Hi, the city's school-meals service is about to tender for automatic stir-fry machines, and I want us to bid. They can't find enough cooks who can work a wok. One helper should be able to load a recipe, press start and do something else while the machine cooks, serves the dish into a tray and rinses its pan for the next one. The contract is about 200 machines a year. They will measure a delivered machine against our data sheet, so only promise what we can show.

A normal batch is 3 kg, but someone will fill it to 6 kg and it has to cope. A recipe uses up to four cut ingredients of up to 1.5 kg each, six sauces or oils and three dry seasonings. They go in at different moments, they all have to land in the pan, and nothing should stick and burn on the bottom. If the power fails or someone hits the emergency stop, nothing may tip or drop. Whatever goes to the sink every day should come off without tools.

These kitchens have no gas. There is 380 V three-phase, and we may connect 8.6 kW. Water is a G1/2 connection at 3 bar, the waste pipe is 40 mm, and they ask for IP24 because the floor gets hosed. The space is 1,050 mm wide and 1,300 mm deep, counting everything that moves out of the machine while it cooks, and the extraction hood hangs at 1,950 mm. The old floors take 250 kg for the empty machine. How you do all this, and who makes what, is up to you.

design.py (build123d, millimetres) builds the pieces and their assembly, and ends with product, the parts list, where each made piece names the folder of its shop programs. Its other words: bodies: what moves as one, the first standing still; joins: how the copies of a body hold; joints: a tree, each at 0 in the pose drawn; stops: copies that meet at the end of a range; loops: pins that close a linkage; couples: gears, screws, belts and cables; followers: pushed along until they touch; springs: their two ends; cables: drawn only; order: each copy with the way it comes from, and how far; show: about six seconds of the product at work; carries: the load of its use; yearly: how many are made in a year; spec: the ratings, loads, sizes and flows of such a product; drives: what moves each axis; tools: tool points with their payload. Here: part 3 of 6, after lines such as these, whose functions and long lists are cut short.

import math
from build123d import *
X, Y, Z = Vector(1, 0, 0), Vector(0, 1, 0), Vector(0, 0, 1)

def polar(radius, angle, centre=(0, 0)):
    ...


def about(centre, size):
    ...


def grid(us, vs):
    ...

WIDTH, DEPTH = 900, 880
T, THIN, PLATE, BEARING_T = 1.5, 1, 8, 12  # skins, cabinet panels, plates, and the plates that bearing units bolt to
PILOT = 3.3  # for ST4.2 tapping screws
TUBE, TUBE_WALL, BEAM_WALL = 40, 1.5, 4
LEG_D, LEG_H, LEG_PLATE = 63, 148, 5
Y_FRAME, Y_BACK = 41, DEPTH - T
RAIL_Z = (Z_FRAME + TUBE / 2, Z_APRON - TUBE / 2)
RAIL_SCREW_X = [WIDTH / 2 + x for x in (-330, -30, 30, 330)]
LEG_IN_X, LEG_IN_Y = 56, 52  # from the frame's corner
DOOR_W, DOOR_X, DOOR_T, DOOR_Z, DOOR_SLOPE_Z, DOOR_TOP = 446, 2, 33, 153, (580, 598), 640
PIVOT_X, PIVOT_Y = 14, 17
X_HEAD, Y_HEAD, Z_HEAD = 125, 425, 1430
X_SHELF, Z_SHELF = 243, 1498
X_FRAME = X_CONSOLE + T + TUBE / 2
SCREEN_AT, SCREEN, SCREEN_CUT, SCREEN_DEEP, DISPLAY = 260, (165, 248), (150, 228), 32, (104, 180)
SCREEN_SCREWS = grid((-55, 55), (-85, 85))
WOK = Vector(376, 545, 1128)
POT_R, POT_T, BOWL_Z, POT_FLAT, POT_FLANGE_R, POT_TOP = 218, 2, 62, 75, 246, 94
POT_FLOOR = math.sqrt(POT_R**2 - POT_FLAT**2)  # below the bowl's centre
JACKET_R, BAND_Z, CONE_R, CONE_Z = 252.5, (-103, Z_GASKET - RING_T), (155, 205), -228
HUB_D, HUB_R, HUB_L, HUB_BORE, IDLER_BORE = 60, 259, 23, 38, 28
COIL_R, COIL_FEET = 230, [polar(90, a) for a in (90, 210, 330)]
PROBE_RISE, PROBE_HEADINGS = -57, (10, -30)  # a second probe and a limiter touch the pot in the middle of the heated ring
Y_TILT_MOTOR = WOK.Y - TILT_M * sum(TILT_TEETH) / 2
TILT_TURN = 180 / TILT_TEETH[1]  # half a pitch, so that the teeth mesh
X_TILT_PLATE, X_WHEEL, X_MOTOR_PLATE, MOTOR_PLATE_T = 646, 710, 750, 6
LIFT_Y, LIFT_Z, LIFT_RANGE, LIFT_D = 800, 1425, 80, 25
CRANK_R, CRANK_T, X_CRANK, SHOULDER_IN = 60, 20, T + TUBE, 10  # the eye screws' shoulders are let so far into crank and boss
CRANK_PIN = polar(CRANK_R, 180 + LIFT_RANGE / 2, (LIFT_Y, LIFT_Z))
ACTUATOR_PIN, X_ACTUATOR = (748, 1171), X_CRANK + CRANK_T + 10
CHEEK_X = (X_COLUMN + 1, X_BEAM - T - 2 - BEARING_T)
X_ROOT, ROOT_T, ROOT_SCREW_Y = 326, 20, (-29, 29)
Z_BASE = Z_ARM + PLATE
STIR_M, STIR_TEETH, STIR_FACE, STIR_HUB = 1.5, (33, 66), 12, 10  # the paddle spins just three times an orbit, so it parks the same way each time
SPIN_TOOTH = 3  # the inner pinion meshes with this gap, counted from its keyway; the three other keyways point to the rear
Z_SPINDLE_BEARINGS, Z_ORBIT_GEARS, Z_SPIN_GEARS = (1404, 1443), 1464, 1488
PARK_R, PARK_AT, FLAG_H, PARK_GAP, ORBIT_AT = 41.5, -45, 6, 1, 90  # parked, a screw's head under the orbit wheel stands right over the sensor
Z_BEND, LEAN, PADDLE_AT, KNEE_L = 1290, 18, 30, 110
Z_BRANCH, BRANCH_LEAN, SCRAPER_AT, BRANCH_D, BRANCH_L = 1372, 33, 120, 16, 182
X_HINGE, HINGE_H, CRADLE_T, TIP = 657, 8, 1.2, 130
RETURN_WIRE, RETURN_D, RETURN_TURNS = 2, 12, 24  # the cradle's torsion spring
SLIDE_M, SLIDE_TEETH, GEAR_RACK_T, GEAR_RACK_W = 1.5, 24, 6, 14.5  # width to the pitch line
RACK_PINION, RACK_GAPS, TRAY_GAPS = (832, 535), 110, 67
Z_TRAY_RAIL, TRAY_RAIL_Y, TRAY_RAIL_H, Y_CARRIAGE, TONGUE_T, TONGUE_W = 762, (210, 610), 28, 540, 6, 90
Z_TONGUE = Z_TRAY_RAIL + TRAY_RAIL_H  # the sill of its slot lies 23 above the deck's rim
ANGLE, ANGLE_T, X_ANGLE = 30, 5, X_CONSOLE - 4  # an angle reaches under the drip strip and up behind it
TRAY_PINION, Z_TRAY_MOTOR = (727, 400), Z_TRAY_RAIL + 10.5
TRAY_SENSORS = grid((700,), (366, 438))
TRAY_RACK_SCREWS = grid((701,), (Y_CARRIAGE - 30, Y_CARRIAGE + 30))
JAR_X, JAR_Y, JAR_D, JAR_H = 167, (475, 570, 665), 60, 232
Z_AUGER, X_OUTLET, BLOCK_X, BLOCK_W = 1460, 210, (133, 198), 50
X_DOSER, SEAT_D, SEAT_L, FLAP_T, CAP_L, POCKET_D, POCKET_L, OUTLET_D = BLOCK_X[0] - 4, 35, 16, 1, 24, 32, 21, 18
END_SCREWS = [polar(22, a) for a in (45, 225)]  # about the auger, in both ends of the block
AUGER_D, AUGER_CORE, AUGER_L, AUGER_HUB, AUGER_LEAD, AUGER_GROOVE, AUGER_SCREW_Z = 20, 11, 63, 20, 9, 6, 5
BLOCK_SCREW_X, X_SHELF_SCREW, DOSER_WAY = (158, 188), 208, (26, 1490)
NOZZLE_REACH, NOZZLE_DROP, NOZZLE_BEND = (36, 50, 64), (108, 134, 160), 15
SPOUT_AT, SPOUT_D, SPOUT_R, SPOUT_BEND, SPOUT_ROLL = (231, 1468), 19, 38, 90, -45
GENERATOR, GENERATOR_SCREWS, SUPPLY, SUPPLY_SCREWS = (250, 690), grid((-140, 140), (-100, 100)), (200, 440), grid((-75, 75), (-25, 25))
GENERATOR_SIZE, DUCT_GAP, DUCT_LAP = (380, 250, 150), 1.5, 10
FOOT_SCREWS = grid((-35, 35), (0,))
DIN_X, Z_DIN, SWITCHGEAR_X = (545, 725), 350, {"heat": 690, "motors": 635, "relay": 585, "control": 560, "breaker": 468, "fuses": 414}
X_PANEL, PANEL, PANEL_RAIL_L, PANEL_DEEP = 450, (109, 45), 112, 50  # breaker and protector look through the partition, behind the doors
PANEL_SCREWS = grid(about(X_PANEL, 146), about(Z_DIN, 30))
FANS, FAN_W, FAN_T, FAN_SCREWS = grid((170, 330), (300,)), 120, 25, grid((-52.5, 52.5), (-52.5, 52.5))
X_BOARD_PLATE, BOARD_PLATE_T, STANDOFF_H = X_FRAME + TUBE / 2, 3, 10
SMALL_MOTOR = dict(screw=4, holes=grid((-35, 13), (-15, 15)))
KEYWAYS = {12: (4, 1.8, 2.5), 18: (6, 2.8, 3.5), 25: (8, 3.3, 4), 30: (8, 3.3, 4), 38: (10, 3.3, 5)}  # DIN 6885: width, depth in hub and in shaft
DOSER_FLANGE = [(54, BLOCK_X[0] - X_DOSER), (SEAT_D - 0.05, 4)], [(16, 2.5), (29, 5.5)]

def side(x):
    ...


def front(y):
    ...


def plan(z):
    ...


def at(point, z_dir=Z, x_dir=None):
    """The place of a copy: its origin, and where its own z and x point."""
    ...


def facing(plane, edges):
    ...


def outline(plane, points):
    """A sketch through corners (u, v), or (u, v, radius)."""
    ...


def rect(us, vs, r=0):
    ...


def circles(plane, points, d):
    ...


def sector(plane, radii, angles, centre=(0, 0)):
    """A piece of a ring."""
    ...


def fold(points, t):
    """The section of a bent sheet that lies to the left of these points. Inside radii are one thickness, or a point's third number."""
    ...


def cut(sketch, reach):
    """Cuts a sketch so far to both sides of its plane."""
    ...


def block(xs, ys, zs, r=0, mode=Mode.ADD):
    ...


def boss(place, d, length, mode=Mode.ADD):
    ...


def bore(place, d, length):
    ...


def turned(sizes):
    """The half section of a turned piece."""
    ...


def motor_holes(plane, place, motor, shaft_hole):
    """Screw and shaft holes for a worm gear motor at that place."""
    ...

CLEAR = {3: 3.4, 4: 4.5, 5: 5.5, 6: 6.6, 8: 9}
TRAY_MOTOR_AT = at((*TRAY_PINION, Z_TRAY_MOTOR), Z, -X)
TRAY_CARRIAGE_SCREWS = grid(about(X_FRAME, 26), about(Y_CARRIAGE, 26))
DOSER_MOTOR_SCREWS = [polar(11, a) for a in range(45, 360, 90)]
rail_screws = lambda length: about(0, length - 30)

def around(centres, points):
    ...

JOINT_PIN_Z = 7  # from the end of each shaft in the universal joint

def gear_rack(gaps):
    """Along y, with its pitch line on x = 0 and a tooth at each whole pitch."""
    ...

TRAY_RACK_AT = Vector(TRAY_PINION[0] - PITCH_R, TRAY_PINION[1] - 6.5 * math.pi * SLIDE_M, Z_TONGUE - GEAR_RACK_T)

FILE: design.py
def make_tongue():
    with BuildPart() as p:
        extrude(outline(plan(Z_TONGUE), rect((X_ANGLE - ANGLE_T, 708), about(Y_CARRIAGE, TONGUE_W), 1)), amount=TONGUE_T)
        cut(circles(plan(Z_TONGUE), TRAY_CARRIAGE_SCREWS + TRAY_RACK_SCREWS, CLEAR[4]), TONGUE_T + 1)
    return p.part


def make_tray_gear_rack():
    with BuildPart() as p:
        gear_rack(TRAY_GAPS)
        cut(circles(plan(0), around([(-TRAY_RACK_AT.X, -TRAY_RACK_AT.Y)], TRAY_RACK_SCREWS), 4), GEAR_RACK_T + 1)
    return p.part


def make_tray_bracket():
    x, top = X_FRAME + TUBE / 2, plan(Z_TRAY_MOTOR + 3)
    with BuildPart() as p:
        extrude(outline(front(TRAY_PINION[1] + 52), fold([(775, Z_TRAY_MOTOR + 3), (x, Z_TRAY_MOTOR + 3), (x, Z_TRAY_RAIL - 32)], 3)), amount=100)
        cut(circles(top, TRAY_SENSORS, 12), 4)
        motor_holes(top, TRAY_MOTOR_AT, SMALL_MOTOR, 14)
    return p.part


# ======================================================================== seasoning
BLOCK_Z, X_CAP = (Z_HEAD + T, Z_SHELF - T), BLOCK_X[1] + FLAP_T
END_HOLES = around([(0, Z_AUGER)], END_SCREWS)


def make_doser_flange():
    """Centres the motor on the block's bore."""
    with BuildPart() as p:
        revolve(turned(DOSER_FLANGE), Axis.Z)
        cut(circles(plan(0), DOSER_MOTOR_SCREWS, CLEAR[3]) + circles(plan(0), END_SCREWS, CLEAR[4]), 9)
    return p.part


def make_doser_block():
    """On the shelf's floor at y = 0; the auger carries from the jar's neck to the flap."""
    low, top = BLOCK_Z
    with BuildPart() as p:
        block(BLOCK_X, about(0, BLOCK_W), BLOCK_Z)
        bore(at((BLOCK_X[0], 0, Z_AUGER), X), AUGER_D + 1, BLOCK_X[1] - BLOCK_X[0])
        bore(at((BLOCK_X[0], 0, Z_AUGER), X), SEAT_D, SEAT_L)
        bore(at((JAR_X, 0, top), -Z), 24, 20)
        bore(at((JAR_X, 0, top), -Z), 18, top - Z_AUGER)
        cut(circles(plan(low), grid(BLOCK_SCREW_X, (0,)), PILOT) + circles(side(BLOCK_X[0]), END_HOLES, PILOT) + circles(side(BLOCK_X[1]), END_HOLES, PILOT), 11)
    return p.part


def make_doser_flap():
    """A gasket whose tongue lies on the bore's mouth and keeps the steam out, until the powder pushes it open."""
    face = side(BLOCK_X[1])
    with BuildPart() as p:
        extrude(outline(face, rect(about(0, BLOCK_W), BLOCK_Z, 1)), amount=FLAP_T)
        cut([sector(face, (13.5, 15), (130, 410), (0, Z_AUGER)), *circles(face, END_HOLES, CLEAR[4])], 2)
    return p.part


def make_doser_cap():
    """The flap swings into its pocket, and the powder drops through its outlet."""
    low, top = BLOCK_Z
    with BuildPart() as p:
        block((X_CAP, X_CAP + CAP_L), about(0, BLOCK_W), BLOCK_Z)
        bore(at((X_CAP, 0, Z_AUGER), X), POCKET_D, POCKET_L)
        bore(at((X_OUTLET, 0, low)), OUTLET_D, Z_AUGER - low)
        cut(circles(side(X_CAP), END_HOLES, CLEAR[4]), CAP_L + 1)
        cut(circles(plan(top), [(X_SHELF_SCREW, 0)], PILOT), 11)
    return p.part


AUGER = [(AUGER_D, AUGER_L)], [(6, 16), (0, AUGER_L - 16)]
FEATHERS = [((-2, 5, AUGER_HUB + 11.5), Y), ((5, -2, AUGER_L + 0.5), X)]  # both thin ends of the flight are milled off, so that no sliver gets into the food


def make_auger():
    turn = Solid.sweep(outline(Plane.XZ, rect((AUGER_CORE / 2, AUGER_D / 2 + 1), (0, AUGER_GROOVE))), Wire([Edge.make_helix(AUGER_LEAD, AUGER_LEAD, AUGER_CORE / 2)]), is_frenet=True)
    with BuildPart() as p:
        revolve(turned(AUGER), Axis.Z)
        for k in range((AUGER_L - AUGER_HUB) // AUGER_LEAD + 1):
            add(turn.moved(Pos(0, 0, AUGER_HUB + 1 + k * AUGER_LEAD)), mode=Mode.SUBTRACT)
        revolve(outline(Plane.XZ, rect((AUGER_CORE / 2 - 0.25, AUGER_D), (AUGER_HUB, AUGER_HUB + 12))), Axis.Z, mode=Mode.SUBTRACT)  # run-out
        bore(at((0, 0, AUGER_SCREW_Z), X), 3, 12)
        for floor, way in FEATHERS:
            bore(at(floor, way), 10, AUGER_D)
    return p.part


def bent_tube(d, wall, first, radius, angle, last):
    """Runs along z, then bends toward x."""
    with BuildPart() as p:
        with BuildLine(Plane.XZ) as path:
            Line((0, 0), (0, first))
            JernArc((0, first), (0, 1), radius, -angle)
            end = polar(radius, 180 - angle, (radius, first))
            Line(end, polar(last, 90 - angle, end))
        with BuildSketch():
            Circle(d / 2)
            Circle(d / 2 - wall, mode=Mode.SUBTRACT)
        sweep(path=path.line)
    return p.part


NOZZLE_TUBES = [(6, 1, reach - NOZZLE_BEND - 6, NOZZLE_BEND, 90, drop - NOZZLE_BEND) for reach, drop in zip(NOZZLE_REACH, NOZZLE_DROP)]
SPOUT_TUBE = (SPOUT_D, 1.5, 18, SPOUT_R, SPOUT_BEND, 10)


def make_short_nozzle():
    return bent_tube(*NOZZLE_TUBES[0])


def make_middle_nozzle():
    return bent_tube(*NOZZLE_TUBES[1])


def make_long_nozzle():
    return bent_tube(*NOZZLE_TUBES[2])


def make_spout():
    return bent_tube(*SPOUT_TUBE)


RING_TERMINAL_BARE_HOLE = 6.4  # hole in the palm
RING_TERMINAL_BARE_B = 10  # palm width
RING_TERMINAL_BARE_T = 1.7  # palm thickness
RING_TERMINAL_BARE_L = 23  # length overall
RING_TERMINAL_BARE_TUBE = 5.5  # tube diameter
RING_TERMINAL_BARE_INNER = 3.8  # tube bore
RING_TERMINAL_BARE_BARREL = 8  # tube length for the crimp


def make_ring_terminal_bare_lug():
    end = RING_TERMINAL_BARE_L - RING_TERMINAL_BARE_B / 2
    with BuildPart() as lug:
        with BuildSketch():
            Circle(RING_TERMINAL_BARE_B / 2)
            with Locations((RING_TERMINAL_BARE_B / 4, 0)):
                Rectangle(RING_TERMINAL_BARE_B / 2 + 0.2, RING_TERMINAL_BARE_B)
            Circle(RING_TERMINAL_BARE_HOLE / 2, mode=Mode.SUBTRACT)
        extrude(amount=RING_TERMINAL_BARE_T)
        with BuildSketch(Plane.YZ.offset(RING_TERMINAL_BARE_B / 2)):  # the flat palm opens into the tube
            with Locations((0, RING_TERMINAL_BARE_T / 2)):
                RectangleRounded(RING_TERMINAL_BARE_B, RING_TERMINAL_BARE_T, 0.2 * RING_TERMINAL_BARE_T)
        with BuildSketch(Plane.YZ.offset(end - RING_TERMINAL_BARE_BARREL)):
            with Locations((0, RING_TERMINAL_BARE_TUBE / 2)):
                RectangleRounded(RING_TERMINAL_BARE_TUBE, RING_TERMINAL_BARE_TUBE, RING_TERMINAL_BARE_TUBE / 2 - 0.02)  # as good as round
        loft()
        with BuildSketch(Plane.YZ.offset(end - RING_TERMINAL_BARE_BARREL)):
            with Locations((0, RING_TERMINAL_BARE_TUBE / 2)):
                Circle(RING_TERMINAL_BARE_TUBE / 2)
        extrude(amount=RING_TERMINAL_BARE_BARREL)
        with BuildSketch(Plane.YZ.offset(end)):
            with Locations((0, RING_TERMINAL_BARE_TUBE / 2)):
                Circle(RING_TERMINAL_BARE_INNER / 2)
        extrude(amount=-RING_TERMINAL_BARE_BARREL, mode=Mode.SUBTRACT)
        with Locations((end - RING_TERMINAL_BARE_BARREL + 1.3, 0, RING_TERMINAL_BARE_TUBE)):
            Cylinder(0.8, RING_TERMINAL_BARE_TUBE, mode=Mode.SUBTRACT)  # to see that the wire is home
    return lug.part


# ======================================================================== standard parts
HEADS = {"ISO4762": {3: (5.5, 3), 4: (7, 4), 5: (8.5, 5), 6: (10, 6), 8: (13, 8), 12: (18, 12)}, "ISO7380": {3: (5.7, 1.65), 4: (7.6, 2.2), 5: (9.5, 2.75), 6: (10.5, 3.3), 8: (14, 4.4)}, "TAPPING": {4.2: (8, 3.4)},
         "ISO4017": {8: (13, 5.3), 12: (18, 7.5)}}


def hexagon(z, across, height, mode=Mode.ADD):
    extrude(outline(plan(z), [polar(across / math.sqrt(3), 60 * k) for k in range(6)]), amount=height, mode=mode)


def screw(standard, d, length):
    with BuildPart() as p:
        shank = [(0, -length), (0.38 * d, -length), (d / 2, 0.12 * d - length), (d / 2, 0)]
        if standard == "ISO4026":
            revolve(outline(Plane.XZ, [*shank, (0, 0)]), Axis.Z)
            hexagon(-0.45 * d, d / 2, d, Mode.SUBTRACT)
        elif standard == "ISO4017":
            revolve(outline(Plane.XZ, [*shank, (0, 0)]), Axis.Z)
            hexagon(0, *HEADS[standard][d])
        else:
            head, h = HEADS[standard][d]
            crown = [(head / 2, h, 0.1 * d)] if standard == "ISO4762" else [(head / 2, 0.3 * h), (0.38 * head, 0.72 * h), (0.24 * head, h)]
            tip = [(0, -length), (0.4, -length), (d / 2, 0.8 * d - length), (d / 2, 0)] if standard == "TAPPING" else shank
            revolve(outline(Plane.XZ, [*tip, (head / 2, 0), *crown, (0, h)]), Axis.Z)
            hexagon(0.45 * h, (0.8 if standard == "ISO4762" else 0.6) * d, h, Mode.SUBTRACT)
    return p.part


def nut(d, across, height):
    with BuildPart() as p:
        hexagon(0, across, height)
        bore(at((0, 0, 0)), d, height)
    return p.part


def make_dome_nut():
    with BuildPart() as p:
        hexagon(0, 10, 4.8)
        revolve(outline(Plane.XZ, [(0, 0), (4.75, 0), (4.75, 12, 4.5), (0, 12)]), Axis.Z)
        bore(at((0, 0, 0)), 6, 7.2)
    return p.part


def stepped(*steps, hole=0, start=0):
    """A round part from (diameter, length) steps."""
    with BuildPart() as p:
        for d, length in steps:
            boss(at((0, 0, start)), d, length)
            start += length
        if hole:
            cut(circles(plan(0), [(0, 0)], hole), 1000)
    return p.part


def circlip(outside, inside, t):
    with BuildPart() as p:
        extrude(sector(plan(0), (inside / 2, outside / 2), (100, 440)), amount=t)
    return p.part


def parallel_key(d, length, round_ends=(True, True)):
    """DIN 6885, lying in the keyseat on +x of a shaft of that diameter."""
    width, _, depth = KEYWAYS[d]
    (left, right), (low, high) = about(0, width), (width / 2 * rounded for rounded in round_ends)
    with BuildPart() as p:
        extrude(outline(side(d / 2 - depth), [(left, 0, low), (right, 0, low), (right, length, high), (left, length, high)]), amount={8: 7, 10: 8}.get(width, width))
    return p.part


def o_ring(inside, cord):
    with BuildPart() as p:
        Torus((inside + cord) / 2, cord / 2)
    return p.part


def make_dog_screw():
    """ISO 4028 M5 x 20."""
    with BuildPart() as p:
        add(stepped((3.5, 2.5), (5, 17.5), start=-20))
        hexagon(-2.5, 2.5, 3, Mode.SUBTRACT)
    return p.part


def grommet(hole, inside, outside):
    """For a 1.5 mm panel, whose outer face is z = 0."""
    with BuildPart() as p:
        flanges = [(outside / 2, -T - 2, 0.8), (outside / 2, -T, 0.8), (hole / 2, -T), (hole / 2, 0), (outside / 2, 0, 0.8), (outside / 2, 2, 0.8)]
        revolve(outline(Plane.XZ, [(inside / 2, -T - 2, 0.4), *flanges, (inside / 2, 2, 0.4)]), Axis.Z)
    return p.part


def make_elbow():
    """Push-in, 10 mm; the standpipe's tail goes in at the top, the hose from +y."""
    with BuildPart() as p:
        boss(at((0, 0, -9.5)), 19, 36.5)
        boss(at((0, 0, 0), Y), 18, 28)
        bore(at((0, 0, 9)), 10, 18)
        bore(at((0, 0, -3)), 7, 12)
        bore(at((0, 0, 0), Y), 6, 28)
    return p.part


def shoulder_screw(d, length):
    """ISO 7379; the shoulder seats on z = 0."""
    thread, reach, head, h = {6: (5, 8, 10, 4.5), 8: (6, 9, 13, 5.5)}[d]
    r = d / 2 - 0.02
    with BuildPart() as p:
        revolve(outline(Plane.XZ, [(0, -reach), (thread / 2, -reach), (thread / 2, 0), (r, 0), (r, length), (head / 2, length), (head / 2, length + h, 0.6), (0, length + h)]), Axis.Z)
        hexagon(length + h - 3, d / 2, 4, Mode.SUBTRACT)
    return p.part


def make_standoff():
    with BuildPart() as p:
        hexagon(0, 5.5, STANDOFF_H)
        boss(at((0, 0, 0), -Z), 3, 6)
        bore(at((0, 0, STANDOFF_H), -Z), 3, 7)
    return p.part


def flange_housing(unit):
    length, width, bolts, t, height = unit["size"]
    with BuildPart() as p:
        with BuildSketch():
            Circle(width / 2)
            with Locations((-bolts / 2, 0), (bolts / 2, 0)):
                Circle((length - bolts) / 2)
            make_hull()
        extrude(amount=t)
        boss(at((0, 0, 0)), width - 4, 0.76 * height)
        cut(circles(plan(0), [(0, 0)], unit["bore"] + 11.1) + circles(plan(0), grid(about(0, bolts), (0,)), 16), height)
    return p.part


def flange_insert(unit):
    """The inner ring, with one of its two grub screws' holes, on +y"""
    with BuildPart() as p:
        boss(at((0, 0, 2)), unit["bore"] + 11, unit["size"][4] - 2)
        bore(at((0, 0, 0)), unit["bore"], unit["size"][4])
        bore(at((0, 0, unit["size"][4] - 4.5), Y), 6, 40)
    return p.part


def profile_rail(width, height, length, holes, d, head, sink):
    """Along y, standing on z = 0."""
    with BuildPart() as p:
        block(about(0, width), (0, length), (0, height))
        for way in (-1, 1):
            block(about(way * width / 2, 2), (0, length), about(0.66 * height, 0.25 * height), mode=Mode.SUBTRACT)
        cut(circles(plan(0), grid((0,), holes), d), height)
        cut(circles(plan(height), grid((0,), holes), head), sink)
    return p.part


def carriage(rail, height, width, length, gap, top, pitch, d, deep):
    with BuildPart() as p:
        block(about(0, width), about(0, length), (gap, top), 1)
        block(about(0, rail + 0.06), about(0, length), (0, height + 0.3), mode=Mode.SUBTRACT)
        for way in (-1, 1):
            block(about(way * (rail / 2 + 0.03), 2), about(0, length), about(0.66 * height, 0.25 * height - 0.06))
        cut(circles(plan(top), grid(about(0, pitch), about(0, pitch)), d), deep)
    return p.part


# ======================================================================== bought units
def worm_motor(motor):
    """The shaft leaves the face z = 0; the motor lies toward -x; both faces have the tapped holes."""
    (length, width, height, end), (can, can_l) = motor["box"], motor["can"]
    with BuildPart() as p:
        block((end - length, end), about(0, width), (-height, 0), 4)
        boss(at((end - length, 0, -height / 2), -X), can, can_l)
        bore(at((0, 0, 0), -Z), motor["shaft"][0] + 0.1, height - 4)
        cut(circles(plan(0), motor["holes"], motor["screw"]) + circles(plan(-height), motor["holes"], motor["screw"]), 2 * motor["screw"])
    return p.part


def motor_shaft(d, length, inside):
    """With its key, or else a flat, on +x."""
    with BuildPart() as p:
        revolve(outline(Plane.XZ, [(0, -inside), (d / 2 - 0.01, -inside), (d / 2 - 0.01, length - 0.5), (d / 2 - 0.5, length), (0, length)]), Axis.Z)
        if d in KEYWAYS:
            block((0, d / 2 + KEYWAYS[d][1] - 0.3), about(0, KEYWAYS[d][0]), (3, length - 1))
        else:
            block((d / 2 - 1, d), about(0, d), (5, length), mode=Mode.SUBTRACT)
    return p.part


ACTUATOR_L = math.dist(ACTUATOR_PIN, CRANK_PIN)


def make_actuator():
    """From its rear eye along z; the pins lie along x."""
    with BuildPart() as p:
        extrude(outline(side(-9.75), rect((-10, 10), (-10, 14), 9)), amount=19.5)
        block((-20, 20), (-19, 58), (13, 43), 12)
        boss(at((0, 0, 5)), 14, 10)
        boss(at((0, 0, 43)), 33, 135)
        boss(at((0, 38, 43)), 38, 62)
        bore(at((0, 0, 44)), 18.1, 140)
        cut(circles(side(0), [(0, 0)], 8.05), 10)
    return p.part


def make_actuator_rod():
    with BuildPart() as p:
        boss(at((0, 0, ACTUATOR_L - 4), -Z), 18, 155)
        boss(at((-9.75, 0, ACTUATOR_L), X), 20, 19.5)
        cut(circles(side(0), [(0, ACTUATOR_L)], 8.05), 11)
    return p.part


def make_yoke():
    """Half of a DIN 808 universal joint, about the cross, with its ears on x."""
    with BuildPart() as p:
        boss(at((0, 0, -3.5)), 16, 29.5)
        block((-5, 5), (-9, 9), (-4, 9.5), mode=Mode.SUBTRACT)
        for way in (-1, 1):
            block((-9, 9), sorted((way * 3, way * 9)), (-4, 9.5), mode=Mode.SUBTRACT)
        bore(at((0, 0, 12)), 10, 15)
        cut(circles(side(0), [(0, 0)], 4.04) + circles(side(0), [(0, 12 + JOINT_PIN_Z)], 3), 9)
    return p.part

def make_cross():
    with BuildPart() as p:
        Box(6, 6, 5)
        for way in (X, Y):
            boss(at(way * -7.6, way), 4, 15.2)
            boss(at(way * -4.95, way), 5, 9.9)
    return p.part


def probe_places():
    """Where the probes touch the pot, with z toward its centre: on the floor, then twice in the heated ring."""
    ways = [Vector(*polar(math.cos(math.radians(PROBE_RISE)), a), math.sin(math.radians(PROBE_RISE))) for a in PROBE_HEADINGS]
    return [Pos(0, 0, BOWL_Z - POT_FLOOR - POT_T), *[at(Z * BOWL_Z + way * (POT_R + POT_T), -way, way.cross(Z)) for way in ways]]


def probe_holes():
    for place in probe_places()[1:]:
        bore(place * Rot(180, 0, 0), 12, 30)


def make_coil_former():
    """Glass-filled bowl on three feet, about the wok's centre."""
    bowl = (0, BOWL_Z)
    with BuildPart() as p:
        revolve(sector(Plane.XZ, (COIL_R + 7, COIL_R + 11), (-87, -34), bowl), Axis.Z)
        boss(at((0, 0, BOWL_Z - COIL_R - 16)), 40, 12)
        for foot in COIL_FEET:
            boss(at((*foot, CONE_Z + T)), 18, BOWL_Z - CONE_Z - T - 222.5)
            bore(at((*foot, CONE_Z + T)), 6, 16)
        bore(at((0, 0, CONE_Z)), 12, 80)
        probe_holes()
    return p.part


def make_coil_winding():
    turns = [-78 + 2.1 * k for k in range(21)]
    bowl = lambda r, a: polar(r, a, (0, BOWL_Z))
    edges = [Edge.make_three_point_arc(bowl(COIL_R + 3, a), bowl(COIL_R, (a + b) / 2), bowl(COIL_R + 3, b)) for a, b in zip(turns, turns[1:])]
    edges += [Edge.make_line(bowl(COIL_R + 3, a), bowl(COIL_R + 7, a)) for a in (turns[0], turns[-1])]
    with BuildPart() as p:
        revolve(facing(Plane.XZ, [*edges, Edge.make_three_point_arc(*(bowl(COIL_R + 7, a) for a in turns[::10]))]), Axis.Z)
        probe_holes()
    return p.part


def make_ferrite():
    with BuildPart() as p:
        revolve(sector(Plane.XZ, (COIL_R + 11, COIL_R + 16), (-76, -38), (0, BOWL_Z)), Axis.Z, 7)
    return p.part


def make_coil_mat():
    """Its skirt shields the jacket from the hot wall, and is open where the leads come in."""
    with BuildPart() as p:
        revolve(sector(Plane.XZ, (COIL_R - 6, COIL_R), (-80, -35), (0, BOWL_Z)), Axis.Z)
        revolve(sector(Plane.XZ.rotated((0, 0, 10)), (COIL_R - 7, COIL_R - 4), (-36, -6), (0, BOWL_Z)), Axis.Z, 340)
        probe_holes()
    return p.part


def make_cradle_spring():
    """About the hinge; one leg presses on the cradle, the other on the rack."""
    with BuildPart() as p:
        extrude(circles(front(0), [(0, 0)], RETURN_D), amount=(RETURN_TURNS + 1) * RETURN_WIRE / 2, both=True)
        for start, tip in SPRING_LEGS:
            boss(at(start, Vector(tip) - Vector(start), Y), RETURN_WIRE, math.dist(start, tip))
        cut(circles(front(0), [(0, 0)], 7.2), RETURN_TURNS * RETURN_WIRE)
    return p.part


Y_SPRING_LEG = RETURN_TURNS * RETURN_WIRE / 2 - 0.5
SPRING_LEGS = [((0, y, -4.7), (x, y, seat - HINGE_H + RETURN_WIRE / 2)) for x, y, seat in ((36, -Y_SPRING_LEG, CRADLE_T), (-15, Y_SPRING_LEG, 0))]


def make_jar():
    r = JAR_D / 2
    with BuildPart() as p:
        outside = [(12, -17), (12, 0), (r, 0, 4), (r, JAR_H - 21), (r - 0.8, JAR_H - 20), (r, JAR_H - 19), (r, JAR_H - 8, 8), (r - 12, JAR_H), (6, JAR_H + 2), (6, JAR_H + 7), (13, JAR_H + 10, 2), (12, JAR_H + 19, 5), (0, JAR_H + 22)]
        revolve(outline(Plane.XZ, [*outside, (0, JAR_H - 2), (r - 12, JAR_H - 2), (r - 2, JAR_H - 9), (r - 2, 35), (9, 2), (9, -17)]), Axis.Z)
    return p.part


def make_union():
    with BuildPart() as p:
        hexagon(0, 14, 4)
        hexagon(6, 12, 9)
        boss(at((0, 0, -10)), 10, 17)
        boss(at((0, 0, -20)), 5, 10)
        bore(at((0, 0, -20)), 3.5, 30)
        bore(at((0, 0, 6)), 6, 10)
    return p.part


def make_pump():
    """Peristaltic head in front of z = 0, its motor behind; the hose tails point along y."""
    with BuildPart() as p:
        extrude(outline(plan(0), rect((-35, 35), (-9, 9), 8)), amount=3)
        boss(at((0, 0, 0)), 48, 28)
        boss(at((0, 0, 0), -Z), 37, 62)
        for x in (-12, 12):
            boss(at((x, 0, 16), Y), 6, 34)
        cut(circles(plan(0), grid((-29, 29), (0,)), CLEAR[4]), 4)
    return p.part


def make_bottle():
    with BuildPart() as p:
        revolve(outline(Plane.XZ, [(0, 0), (55, 0, 8), (55, 190, 20), (20, 220), (20, 240), (4, 240), (4, 238.5), (18.5, 238.5), (18.5, 219), (53.5, 189, 18), (53.5, 1.5, 7), (0, 1.5)]), Axis.Z)
    return p.part


def make_wash_pump():
    with BuildPart() as p:
        block((-45, 45), (-40, 40), (0, 12), 5)
        boss(at((0, -60, 44), Y), 70, 150)
        boss(at((0, -60, 44), -Y), 12, 16)
        boss(at((0, -40, 44), X), 12, 52)
        cut(circles(plan(0), FOOT_SCREWS, 5), 9)
    return p.part


def make_valves():
    with BuildPart() as p:
        block((-60, 60), (-16, 16), (0, 34), 3)
        boss(at((-60, 0, 20), -X), 12, 16)
        for x in (-40, 0, 40):
            block(about(x, 30), (-15, 15), (34, 72), 3)
            boss(at((x, -16, 20), -Y), 10, 14)
        cut(circles(plan(0), FOOT_SCREWS, 5), 9)
    return p.part


def make_inlet():
    """Its G1/2 tail shows under the cabinet."""
    with BuildPart() as p:
        hexagon(0, 27, 8)
        boss(at((0, 0, -108)), 20.955, 108)
        boss(at((0, 0, 8)), 16, 44)
        boss(at((0, 0, 44), Y), 12, 24)
        bore(at((0, 0, -108)), 8, 156)
        bore(at((0, 0, 44), Y), 7, 24)
    return p.part


def make_limit_switch():
    with BuildPart() as p:
        revolve(outline(Plane.XZ, [(0, -41), (6, -41), (6, -3), (3, -3), (3, -12), (0, -12)]), Axis.Z)
    return p.part


def make_limit_plunger():
    with BuildPart() as p:
        revolve(outline(Plane.XZ, [(0, -10), (2.95, -10), (2.95, 0, 2.9), (0, 0)]), Axis.Z)
    return p.part


def sems(standard, washer):
    """M3 x 8, with a captive washer."""
    with BuildPart() as p:
        add(screw(standard, 3, 8).moved(Pos(0, 0, 0.5)))
        boss(at((0, 0, 0)), washer, 0.5)
    return p.part


def make_waste():
    with BuildPart() as p:
        revolve(outline(Plane.XZ, [(0, -1), (22, -1), (22, 1), (35, 1), (35, 0), (24, 0), (24, -22), (20, -22), (20, -45), (18, -45), (18, -2), (0, -2)]), Axis.Z)
        cut(circles(plan(0), [(0, 0)] + [polar(11.5, a) for a in range(0, 360, 45)], 7), 3)
    return p.part


def make_drain_pipe():
    with BuildPart() as p:
        revolve(outline(Plane.XZ, [(20, 0), (23, 0), (23, -28), (20, -32), (20, -420), (18, -420), (18, -30), (20, -26)]), Axis.Z)
    return p.part


def make_generator():
    length, width, height = GENERATOR_SIZE
    with BuildPart() as p:
        block(about(0, length), about(0, width), (0, height), 4)
        block(about(0, length - 8), about(0, width - 8), (60, height - 4), 2, Mode.SUBTRACT)
        for y in range(-84, 85, 12):
            block(about(0, length), about(y, 8), (10, 52), mode=Mode.SUBTRACT)  # heat sink
        cut(circles(plan(0), GENERATOR_SCREWS, 5), 10)
    return p.part


def make_supply():
    with BuildPart() as p:
        block((-112.5, 112.5), (-62, 62), (0, 41), 1)
        block((95.5, 113), (-45, 45), (22, 41), mode=Mode.SUBTRACT)
        cut(circles(plan(41), [(-70, 0)], 60), 2)
        cut(circles(plan(0), SUPPLY_SCREWS, 4), 5)
    return p.part


def din_rail(length):
    """EN 60715, 35 x 7.5."""
    with BuildPart() as p:
        extrude(outline(side(-length / 2), fold([(-17.5, 6.5), (-13.5, 6.5, 0.5), (-13.5, 0, 0.5), (13.5, 0, 0.5), (13.5, 6.5, 0.5), (17.5, 6.5)], 1)), amount=length)
        cut(circles(plan(0), grid(rail_screws(length), (0,)), CLEAR[4]), 2)
    return p.part


def make_breaker_window():
    with BuildPart() as p:
        block(about(0, 162), about(0, 66), (0, 3), 4)
        block(about(0, PANEL[0] + 16), about(0, PANEL[1] + 14), (3, 34), 4)
        block(about(0, PANEL[0] + 12), about(0, PANEL[1] + 10), (0, 32), 2, Mode.SUBTRACT)
        cut(circles(plan(0), around([(-X_PANEL, -Z_DIN)], PANEL_SCREWS), CLEAR[4]), 4)
    return p.part


def make_reset_button():
    """Bezel, button and barrel in one"""
    with BuildPart() as p:
        revolve(outline(Plane.XZ, [(0, -18), (11, -18), (11, 0), (14.75, 0), (14.75, 9), (12.5, 11), (11.4, 11), (11.4, 9), (11, 9), (11, 11, 0.8), (0, 11)]), Axis.Z)
    return p.part


def make_reset_contacts():
    with BuildPart() as p:
        block(about(0, 30), about(0, 40), (-24, -14), 2)
        block((-15, -5), about(0, 38), (-52, -24))
        bore(at((0, 0, -14), -Z), 22, 4)
    return p.part


def make_stop_guard():
    with BuildPart() as p:
        revolve(outline(Plane.XZ, [(23, 0), (32, 0), (26, 36), (23, 36)]), Axis.Z)
        for way in (-1, 1):
            cut(outline(front(0), [(way * 34, 4), (way * 22, 4, 6), (way * 9, 37), (way * 34, 37)]), 34)
        boss(at((0, 0, -0.5)), 66, 0.5)
        cut(circles(plan(0), [(0, 0)], 22.3), 1)
    return p.part


def din_module(width, height):
    with BuildPart() as p:
        foot = [(16.9, 6.5), (17.5, 6.5), (17.5, 7.5), (-17.5, 7.5), (-17.5, 6.5), (-16.9, 6.5), (-18, 3)]
        extrude(outline(side(-width / 2), [(-42, 3), (-42, 50), (-22, 50), (-22, height), (22, height), (22, 50), (42, 50), (42, 3), (18, 3), *foot]), amount=width)
    return p.part


def make_fan():
    with BuildPart() as p:
        block(about(0, FAN_W), about(0, FAN_W), (0, FAN_T), 5)
        cut([sector(plan(0), (22, 57.5), (a + 5, a + 47)) for a in range(0, 340, 51)], FAN_T + 1)
        cut(circles(plan(0), FAN_SCREWS, 4.3), FAN_T + 1)
    return p.part


def make_screen():
    """Shown."""
    with BuildPart() as p:
        block(about(0, SCREEN[0]), about(0, SCREEN[1]), (2, 8), 4)
        chamfer(p.edges().group_by(Axis.Z)[-1], 2)
        block(about(0, SCREEN_CUT[0] - 1), about(0, SCREEN_CUT[1] - 1), (-SCREEN_DEEP, 2), 2)
        block(about(0, DISPLAY[0] + 10), about(0, DISPLAY[1] + 10), (6.5, 8), 1, Mode.SUBTRACT)
        cut(circles(plan(8), grid((18, 30, 42), (-110,)), 3), 1)  # status lamps
        cut(circles(plan(-SCREEN_DEEP), SCREEN_SCREWS, 4), 9)
    return p.part


def make_screen_gasket():
    """Foam, which the clamps squeeze from 3 to 2."""
    with BuildPart() as p:
        block(about(0, SCREEN[0] - 2), about(0, SCREEN[1] - 2), (0, 3), 3)
        block(about(0, SCREEN_CUT[0] + 1), about(0, SCREEN_CUT[1] + 1), (0, 3), 2, Mode.SUBTRACT)
    return p.part


def make_display():
    with BuildPart() as p:
        block(about(0, DISPLAY[0]), about(0, DISPLAY[1]), (6.5, 7.5))
    return p.part


def make_leg():
    r = LEG_D / 2
    seams = [point for z in (24, 34) for point in ((r, z - 0.8), (r - 0.6, z), (r, z + 0.8))]
    with BuildPart() as p:
        revolve(outline(Plane.XZ, [(0, 0), (r - 4, 0, 3), (r - 3, 16), (r, 18), *seams, (r, LEG_H), (8, LEG_H), (8, LEG_H + 22), (0, LEG_H + 22)]), Axis.Z)
        bore(at((0, 0, 24)), LEG_D - 3, LEG_H - 30)
    return p.part


def make_magnet():
    with BuildPart() as p:
        boss(at((0, 0, 0)), 20, Y_FRAME - DOOR_T - 2 * THIN)
        bore(at((0, 0, 0)), CLEAR[4], 3)
        bore(at((0, 0, 2)), 9, 5)
    return p.part


def make_park_sensor():
    with BuildPart() as p:
        boss(at((0, 0, 0)), 12, Z_ORBIT_GEARS - FLAG_H - PARK_GAP - Z_BASE)
        bore(at((0, 0, 0)), 4, 10)
    return p.part


# ======================================================================== catalogue units
WORM_GEAR_MOTOR_BOX_L = 58  # gearbox length
WORM_GEAR_MOTOR_BOX_W = 40  # gearbox width
WORM_GEAR_MOTOR_BOX_H = 33  # gearbox height
WORM_GEAR_MOTOR_END = 18  # from the shaft to the gearbox's far end
WORM_GEAR_MOTOR_MOTOR = 31.5  # motor diameter
WORM_GEAR_MOTOR_MOTOR_L = 52  # motor length
WORM_GEAR_MOTOR_SHAFT = 8  # output shaft's diameter
WORM_GEAR_MOTOR_OUT = 15  # shaft beyond the mounting face
WORM_GEAR_MOTOR_FLAT = 7  # shaft across its flat
WORM_GEAR_MOTOR_FLAT_L = 12  # length of the flat
WORM_GEAR_MOTOR_BACK = 0  # shaft beyond the other side (0 = one shaft end)
WORM_GEAR_MOTOR_BOSS = 13  # diameter of the bush round the shaft
WORM_GEAR_MOTOR_BOSS_H = 1  # height of that bush
WORM_GEAR_MOTOR_HX = 48  # fixing holes, along the gearbox
WORM_GEAR_MOTOR_HY = 30  # fixing holes, across
WORM_GEAR_MOTOR_SCREW = 4  # fixing thread, metric coarse
WORM_GEAR_MOTOR_DEEP = 6  # depth of the thread


def make_worm_gear_motor_gearbox():
    mid = WORM_GEAR_MOTOR_END - WORM_GEAR_MOTOR_BOX_L / 2
    with BuildPart() as gearbox:
        with Locations((mid, 0, -WORM_GEAR_MOTOR_BOX_H / 2)):
            Box(WORM_GEAR_MOTOR_BOX_L, WORM_GEAR_MOTOR_BOX_W, WORM_GEAR_MOTOR_BOX_H)
        fillet(gearbox.edges().filter_by(Axis.Z), 3)
        with BuildSketch(Plane.XY.offset(-2)):
            with Locations((mid, 0)):
                RectangleRounded(WORM_GEAR_MOTOR_BOX_L, WORM_GEAR_MOTOR_BOX_W, 3)
                RectangleRounded(WORM_GEAR_MOTOR_BOX_L - 0.8, WORM_GEAR_MOTOR_BOX_W - 0.8, 2.6, mode=Mode.SUBTRACT)
        extrude(amount=-0.4, mode=Mode.SUBTRACT)  # the joint under the cover plate
        with Locations((0, 0, WORM_GEAR_MOTOR_BOSS_H / 2)):
            Cylinder(WORM_GEAR_MOTOR_BOSS / 2, WORM_GEAR_MOTOR_BOSS_H)
        with Locations((0, 0, -WORM_GEAR_MOTOR_BOX_H / 2)):
            Cylinder(WORM_GEAR_MOTOR_SHAFT / 2 + 0.05, 2 * WORM_GEAR_MOTOR_BOX_H, mode=Mode.SUBTRACT)
        with Locations(*[(mid + x * WORM_GEAR_MOTOR_HX / 2, y * WORM_GEAR_MOTOR_HY / 2, -WORM_GEAR_MOTOR_DEEP / 2) for x in (-1, 1) for y in (-1, 1)]):
            Cylinder(WORM_GEAR_MOTOR_SCREW / 2, WORM_GEAR_MOTOR_DEEP, mode=Mode.SUBTRACT)
    return gearbox.part


def make_worm_gear_motor_motor():
    back = WORM_GEAR_MOTOR_END - WORM_GEAR_MOTOR_BOX_L - WORM_GEAR_MOTOR_MOTOR_L
    with BuildPart() as motor:
        with Locations(Location((back + WORM_GEAR_MOTOR_MOTOR_L / 2, 0, -WORM_GEAR_MOTOR_BOX_H / 2), (0, 90, 0))):
            Cylinder(WORM_GEAR_MOTOR_MOTOR / 2, WORM_GEAR_MOTOR_MOTOR_L)
        fillet(motor.faces().sort_by(Axis.X)[0].edges(), 1.5)
        with Locations(Location((back - 1.2, 0, -WORM_GEAR_MOTOR_BOX_H / 2), (0, 90, 0))):
            Cylinder(WORM_GEAR_MOTOR_MOTOR * 0.2, 2.4)  # the rear bearing
    return motor.part


def make_worm_gear_motor_tags():
    back = WORM_GEAR_MOTOR_END - WORM_GEAR_MOTOR_BOX_L - WORM_GEAR_MOTOR_MOTOR_L
    with BuildPart() as tags:
        with Locations((back - 4, WORM_GEAR_MOTOR_MOTOR * 0.33, -WORM_GEAR_MOTOR_BOX_H / 2), (back - 4, -WORM_GEAR_MOTOR_MOTOR * 0.33, -WORM_GEAR_MOTOR_BOX_H / 2)):
            Box(8, 0.5, 2.8)
            Cylinder(0.6, 3, rotation=(90, 0, 0), mode=Mode.SUBTRACT)
    return tags.part


def make_worm_gear_motor_shaft():
    with BuildPart() as shaft:
        with Locations((0, 0, (WORM_GEAR_MOTOR_OUT - WORM_GEAR_MOTOR_BOX_H - WORM_GEAR_MOTOR_BACK) / 2)):
            Cylinder(WORM_GEAR_MOTOR_SHAFT / 2, WORM_GEAR_MOTOR_OUT + WORM_GEAR_MOTOR_BOX_H + WORM_GEAR_MOTOR_BACK)
        chamfer(shaft.edges().filter_by(GeomType.CIRCLE), 0.4)
        with Locations((WORM_GEAR_MOTOR_FLAT, 0, WORM_GEAR_MOTOR_OUT - WORM_GEAR_MOTOR_FLAT_L / 2)):
            Box(WORM_GEAR_MOTOR_SHAFT, WORM_GEAR_MOTOR_SHAFT, WORM_GEAR_MOTOR_FLAT_L, mode=Mode.SUBTRACT)
        if WORM_GEAR_MOTOR_BACK:
            with Locations((WORM_GEAR_MOTOR_FLAT, 0, WORM_GEAR_MOTOR_FLAT_L / 2 - WORM_GEAR_MOTOR_BOX_H - WORM_GEAR_MOTOR_BACK)):
                Box(WORM_GEAR_MOTOR_SHAFT, WORM_GEAR_MOTOR_SHAFT, WORM_GEAR_MOTOR_FLAT_L, mode=Mode.SUBTRACT)
    return shaft.part


PLANETARY_GEAR_MOTOR_D = 28  # gearbox diameter
PLANETARY_GEAR_MOTOR_MOTOR = 27.7  # motor diameter
PLANETARY_GEAR_MOTOR_GEAR = 33  # gearbox length, longer with each stage
PLANETARY_GEAR_MOTOR_CAN = 38  # motor length behind it
PLANETARY_GEAR_MOTOR_ENC = 0  # encoder's length behind the motor, without its plug; 0 without one
PLANETARY_GEAR_MOTOR_SHAFT = 6  # shaft diameter
PLANETARY_GEAR_MOTOR_FLAT = 5.5  # shaft thickness at the flat
PLANETARY_GEAR_MOTOR_CUT = 12  # length of the flat
PLANETARY_GEAR_MOTOR_E = 16  # shaft length from the front face
PLANETARY_GEAR_MOTOR_BOSS = 16  # centring boss diameter
PLANETARY_GEAR_MOTOR_BH = 2  # centring boss height
PLANETARY_GEAR_MOTOR_PCD = 22  # bolt circle
PLANETARY_GEAR_MOTOR_N = 4  # tapped holes
PLANETARY_GEAR_MOTOR_MS = 3  # thread of the holes
PLANETARY_GEAR_MOTOR_DEEP = 5  # depth of the holes


def make_planetary_gear_motor_gearbox():
    with BuildPart() as box:
        with Locations((0, 0, -PLANETARY_GEAR_MOTOR_GEAR / 2)):
            Cylinder(PLANETARY_GEAR_MOTOR_D / 2, PLANETARY_GEAR_MOTOR_GEAR)
        chamfer(box.edges(), 0.4)
        with BuildSketch(Plane.XY.offset(-PLANETARY_GEAR_MOTOR_DEEP - 1), Plane.XY.offset(2 - PLANETARY_GEAR_MOTOR_GEAR)):
            Circle(PLANETARY_GEAR_MOTOR_D / 2)
            Circle(PLANETARY_GEAR_MOTOR_D / 2 - 0.4, mode=Mode.SUBTRACT)
        extrude(amount=0.5, mode=Mode.SUBTRACT)  # joints of front cover, ring gear and motor flange
        with Locations((0, 0, PLANETARY_GEAR_MOTOR_BH / 2)):
            Cylinder(PLANETARY_GEAR_MOTOR_BOSS / 2, PLANETARY_GEAR_MOTOR_BH)
        with PolarLocations(PLANETARY_GEAR_MOTOR_PCD / 2, PLANETARY_GEAR_MOTOR_N, 45):
            Cylinder(PLANETARY_GEAR_MOTOR_MS / 2, 2 * PLANETARY_GEAR_MOTOR_DEEP, mode=Mode.SUBTRACT)
        Cylinder(PLANETARY_GEAR_MOTOR_SHAFT / 2 + 0.1, 2 * PLANETARY_GEAR_MOTOR_DEEP, mode=Mode.SUBTRACT)
    return box.part


def make_planetary_gear_motor_motor():
    end = -PLANETARY_GEAR_MOTOR_GEAR - PLANETARY_GEAR_MOTOR_CAN
    with BuildPart() as motor:
        with Locations((0, 0, end + PLANETARY_GEAR_MOTOR_CAN / 2)):
            Cylinder(PLANETARY_GEAR_MOTOR_MOTOR / 2, PLANETARY_GEAR_MOTOR_CAN)
        fillet(motor.edges().group_by(Axis.Z)[0], PLANETARY_GEAR_MOTOR_MOTOR * 0.03)
        with Locations((0, 0, end + PLANETARY_GEAR_MOTOR_CAN * 0.45)):
            Cylinder(PLANETARY_GEAR_MOTOR_MOTOR / 2 + 0.08, PLANETARY_GEAR_MOTOR_CAN * 0.6)  # flux ring rolled round the can
        if PLANETARY_GEAR_MOTOR_ENC:
            with Locations((0, 0, end - PLANETARY_GEAR_MOTOR_ENC / 2)):
                Cylinder(PLANETARY_GEAR_MOTOR_MOTOR * 0.45, PLANETARY_GEAR_MOTOR_ENC)  # encoder under its cap
            with Locations((0, -PLANETARY_GEAR_MOTOR_MOTOR * 0.2, end - PLANETARY_GEAR_MOTOR_ENC - 2)):
                Box(15, 5, 5)  # six-way plug
            with Locations((0, -PLANETARY_GEAR_MOTOR_MOTOR * 0.2, end - PLANETARY_GEAR_MOTOR_ENC - 3)):
                Box(13, 3.6, 4, mode=Mode.SUBTRACT)
        else:
            with Locations((0, 0, end - 1)):
                Cylinder(PLANETARY_GEAR_MOTOR_MOTOR * 0.16, 2)  # rear bearing
            with Locations((PLANETARY_GEAR_MOTOR_MOTOR * 0.33, 0, end - 2.5), (-PLANETARY_GEAR_MOTOR_MOTOR * 0.33, 0, end - 2.5)):
                Box(0.5, PLANETARY_GEAR_MOTOR_MOTOR * 0.09, 7)  # terminals
    return motor.part


def make_planetary_gear_motor_shaft():
    with BuildPart() as shaft:
        with Locations((0, 0, (PLANETARY_GEAR_MOTOR_E - PLANETARY_GEAR_MOTOR_DEEP) / 2)):
            Cylinder(PLANETARY_GEAR_MOTOR_SHAFT / 2, PLANETARY_GEAR_MOTOR_E + PLANETARY_GEAR_MOTOR_DEEP)
        chamfer(shaft.edges().group_by(Axis.Z)[-1], 0.4)
        with Locations((PLANETARY_GEAR_MOTOR_FLAT, 0, PLANETARY_GEAR_MOTOR_E - PLANETARY_GEAR_MOTOR_CUT / 2)):
            Box(PLANETARY_GEAR_MOTOR_SHAFT, PLANETARY_GEAR_MOTOR_SHAFT, PLANETARY_GEAR_MOTOR_CUT, mode=Mode.SUBTRACT)  # the flat
    return shaft.part


EMERGENCY_STOP_D = 22  # threaded body in the hole
EMERGENCY_STOP_COLLAR = 29.5  # collar diameter
EMERGENCY_STOP_COLLAR_H = 11  # collar height
EMERGENCY_STOP_HEAD = 40  # mushroom head diameter
EMERGENCY_STOP_HEAD_H = 19  # head height
EMERGENCY_STOP_RISE = 39  # head's top above the panel, without a key
EMERGENCY_STOP_TRAVEL = 5  # travel to the latch
EMERGENCY_STOP_KEY_D = 0  # lock barrel in the head, 0 for twist release
EMERGENCY_STOP_PANEL = 2  # panel thickness that it is drawn for
EMERGENCY_STOP_MAX_PANEL = 5  # thickest panel
EMERGENCY_STOP_NUT = 29  # fixing ring diameter
EMERGENCY_STOP_NUT_H = 6  # fixing ring height
EMERGENCY_STOP_DEEP = 47  # depth behind the panel's front, without solder tabs
EMERGENCY_STOP_BLOCK_W = 10  # width of one contact block
EMERGENCY_STOP_BLOCK_L = 38  # length of the contact blocks
EMERGENCY_STOP_BLOCKS = 2  # contact blocks side by side
EMERGENCY_STOP_SCREW = 5.5  # head of a terminal screw, turned from behind (0: solder tabs)
EMERGENCY_STOP_TERM_W = 0  # solder tab's width (0: screw terminals)
EMERGENCY_STOP_TERM_T = 0  # solder tab's thickness
EMERGENCY_STOP_TERM_L = 0  # solder tab's length


def make_emergency_stop_body():
    with BuildPart() as body:
        Cylinder(EMERGENCY_STOP_COLLAR / 2, EMERGENCY_STOP_COLLAR_H, align=(Align.CENTER, Align.CENTER, Align.MIN))
        fillet(body.edges().group_by(Axis.Z)[-1], 1.2)
        Cylinder(EMERGENCY_STOP_D / 2, EMERGENCY_STOP_MAX_PANEL + EMERGENCY_STOP_NUT_H + 2, rotation=(180, 0, 0), align=(Align.CENTER, Align.CENTER, Align.MIN))
        with Locations((0, 0, EMERGENCY_STOP_COLLAR_H)):
            Cylinder(0.41 * EMERGENCY_STOP_D + 0.15, 2 * EMERGENCY_STOP_TRAVEL + 2, mode=Mode.SUBTRACT)  # the head's stem slides here
    return body.part


def make_emergency_stop_head():
    with BuildPart() as head:
        with Locations((0, 0, EMERGENCY_STOP_RISE - EMERGENCY_STOP_HEAD_H / 2)):
            Cylinder(EMERGENCY_STOP_HEAD / 2, EMERGENCY_STOP_HEAD_H)
        fillet(head.edges().group_by(Axis.Z)[-1], 0.5 * EMERGENCY_STOP_HEAD_H)
        fillet(head.edges().group_by(Axis.Z)[0], 1.5)
        with Locations((0, 0, EMERGENCY_STOP_COLLAR_H - 0.8)):
            Cylinder(0.41 * EMERGENCY_STOP_D, EMERGENCY_STOP_RISE - EMERGENCY_STOP_COLLAR_H - 2, align=(Align.CENTER, Align.CENTER, Align.MIN))
        if EMERGENCY_STOP_KEY_D:
            with Locations((0, 0, EMERGENCY_STOP_RISE - 1)):
                Cylinder(EMERGENCY_STOP_KEY_D / 2, 5, align=(Align.CENTER, Align.CENTER, Align.MIN))
            with Locations((0, 0, EMERGENCY_STOP_RISE + 4)):
                Box(2, 0.55 * EMERGENCY_STOP_KEY_D, 6, mode=Mode.SUBTRACT)  # keyway
        else:
            with BuildSketch(Plane.XY.offset(EMERGENCY_STOP_RISE)):  # arrows that show the way to turn
                for a in (0, 120, 240):
                    SlotArc(CenterArc((0, 0), 0.19 * EMERGENCY_STOP_HEAD, a, 60), 0.035 * EMERGENCY_STOP_HEAD)
                    with Locations(Location((0.19 * EMERGENCY_STOP_HEAD * math.cos(math.radians(a)), 0.19 * EMERGENCY_STOP_HEAD * math.sin(math.radians(a)), 0), (0, 0, a + 30))):
                        RegularPolygon(0.07 * EMERGENCY_STOP_HEAD, 3)
            extrude(amount=-0.7, mode=Mode.SUBTRACT)
    return head.part


def make_emergency_stop_nut():
    with BuildPart() as nut:
        with Locations((0, 0, -EMERGENCY_STOP_PANEL - EMERGENCY_STOP_NUT_H / 2)):
            Cylinder(EMERGENCY_STOP_NUT / 2, EMERGENCY_STOP_NUT_H)
            with PolarLocations(EMERGENCY_STOP_NUT / 2, 12):
                Cylinder(0.05 * EMERGENCY_STOP_NUT, EMERGENCY_STOP_NUT_H, mode=Mode.SUBTRACT)
            Cylinder(EMERGENCY_STOP_D / 2, EMERGENCY_STOP_NUT_H, mode=Mode.SUBTRACT)
    return nut.part


def make_emergency_stop_contacts():
    top = -EMERGENCY_STOP_MAX_PANEL - EMERGENCY_STOP_NUT_H - 2
    with BuildPart() as contacts:
        with Locations((0, 0, top - 3)):
            Box(EMERGENCY_STOP_COLLAR, EMERGENCY_STOP_COLLAR, 6)  # coupling on the body's end
        fillet(contacts.edges().filter_by(Axis.Z), 2)
        with Locations((0, 0, (top - 6 - EMERGENCY_STOP_DEEP) / 2)):
            with GridLocations(EMERGENCY_STOP_BLOCK_W, 0, EMERGENCY_STOP_BLOCKS, 1):
                Box(EMERGENCY_STOP_BLOCK_W - 0.3, EMERGENCY_STOP_BLOCK_L, EMERGENCY_STOP_DEEP + top - 6)
        if EMERGENCY_STOP_SCREW:
            with GridLocations(EMERGENCY_STOP_BLOCK_W, EMERGENCY_STOP_BLOCK_L, EMERGENCY_STOP_BLOCKS, 2):
                with Locations((0, 0, 8 - EMERGENCY_STOP_DEEP)):
                    Box(4.5, 12, 4.5, mode=Mode.SUBTRACT)  # the wire goes in at the block's end
            with GridLocations(EMERGENCY_STOP_BLOCK_W, EMERGENCY_STOP_BLOCK_L - 10, EMERGENCY_STOP_BLOCKS, 2):
                with Locations((0, 0, -EMERGENCY_STOP_DEEP)):
                    Cylinder(EMERGENCY_STOP_SCREW / 2 + 0.5, 6, mode=Mode.SUBTRACT)
                with Locations((0, 0, 2.2 - EMERGENCY_STOP_DEEP)):
                    Cylinder(EMERGENCY_STOP_SCREW / 2, 2.4)  # terminal screw, sunk
                with Locations((0, 0, 1 - EMERGENCY_STOP_DEEP)):
                    Box(EMERGENCY_STOP_SCREW, 1, 1.6, mode=Mode.SUBTRACT)
        else:
            with Locations((0, 0, -EMERGENCY_STOP_DEEP - EMERGENCY_STOP_TERM_L / 2)):
                with GridLocations(EMERGENCY_STOP_BLOCK_W, EMERGENCY_STOP_BLOCK_L - 1.6 * EMERGENCY_STOP_TERM_W, EMERGENCY_STOP_BLOCKS, 2):
                    Box(EMERGENCY_STOP_TERM_W, EMERGENCY_STOP_TERM_T, EMERGENCY_STOP_TERM_L)
    return contacts.part


# ======================================================================== places
def on(plane, points, outward=1):
    return [at(plane.from_local_coords(p), plane.z_dir * outward, plane.x_dir) for p in points]


def heading(angle):
    return Vector(*polar(1, angle), 0)


def motor_screws(place, motor, wall):
    return [place * Pos(*p, wall) for p in motor["holes"]]


HERE, POT = Location(), Pos(WOK)
LEGS = [at((x, y, LEG_H), Z, way * X) for x, way in ((T + LEG_IN_X, 1), (WIDTH - T - LEG_IN_X, -1)) for y in (Y_FRAME + LEG_IN_Y, Y_BACK - LEG_IN_Y)]
DOORS = [Pos(DOOR_X, 0, 0), Pos(WIDTH - DOOR_X - DOOR_W, 0, 0)]
PIVOTS = (PIVOT_X, WIDTH - PIVOT_X)
CATCHES = grid(RAIL_SCREW_X[1:3], (RAIL_Z[1],))
TILT_KEY = Vector(0, *polar(1, 90 + TILT_TURN))
DRIVE_AT, IDLER_AT = at(WOK + X * (HUB_R - HUB_L), X, TILT_KEY), at((60, WOK.Y, WOK.Z), X, Z)
WHEEL_AT, PINION_AT = at((X_WHEEL, WOK.Y, WOK.Z), X, TILT_KEY), at((X_WHEEL - 1, Y_TILT_MOTOR, WOK.Z), X, Y)
TILT_UNIT_AT = at((X_TILT_PLATE + BEARING_T, WOK.Y, WOK.Z), X, Y)
LIFT_UNITS = [at((CHEEK_X[0] + BEARING_T, LIFT_Y, LIFT_Z), X, -Z), at((CHEEK_X[1], LIFT_Y, LIFT_Z), -X, Z)]
LIFT_AT, ROOT_AT = at((X_CRANK, LIFT_Y, LIFT_Z), X, Z), at((X_ROOT, LIFT_Y, LIFT_Z), X, Z)
ACTUATOR_WAY = Vector(0, CRANK_PIN[0] - ACTUATOR_PIN[0], CRANK_PIN[1] - ACTUATOR_PIN[1]).normalized()
ACTUATOR_AT = at((X_ACTUATOR, *ACTUATOR_PIN), ACTUATOR_WAY, X)
head = lambda z, x_dir=X, z_dir=Z: at((WOK.X, WOK.Y, z), z_dir, x_dir)
BEND = Vector(WOK.X, WOK.Y, Z_BEND)
ORBIT_KEY, SPIN_KEY = heading(ORBIT_AT), heading(90 - (SPIN_TOOTH + 0.5) * 360 / STIR_TEETH[0])
LEANING = heading(PADDLE_AT) * math.sin(math.radians(LEAN)) - Z * math.cos(math.radians(LEAN))
ACROSS = LEANING.cross(SPIN_KEY).normalized()  # the cross's second arm
leaning = lambda along, x_dir=ACROSS: at(BEND + LEANING * along, LEANING, x_dir)
BRANCH_WAY = heading(SCRAPER_AT) * math.sin(math.radians(BRANCH_LEAN)) - Z * math.cos(math.radians(BRANCH_LEAN))
BLADE_AT = at(WOK + Z * BOWL_Z, heading(SCRAPER_AT - 90), heading(SCRAPER_AT))
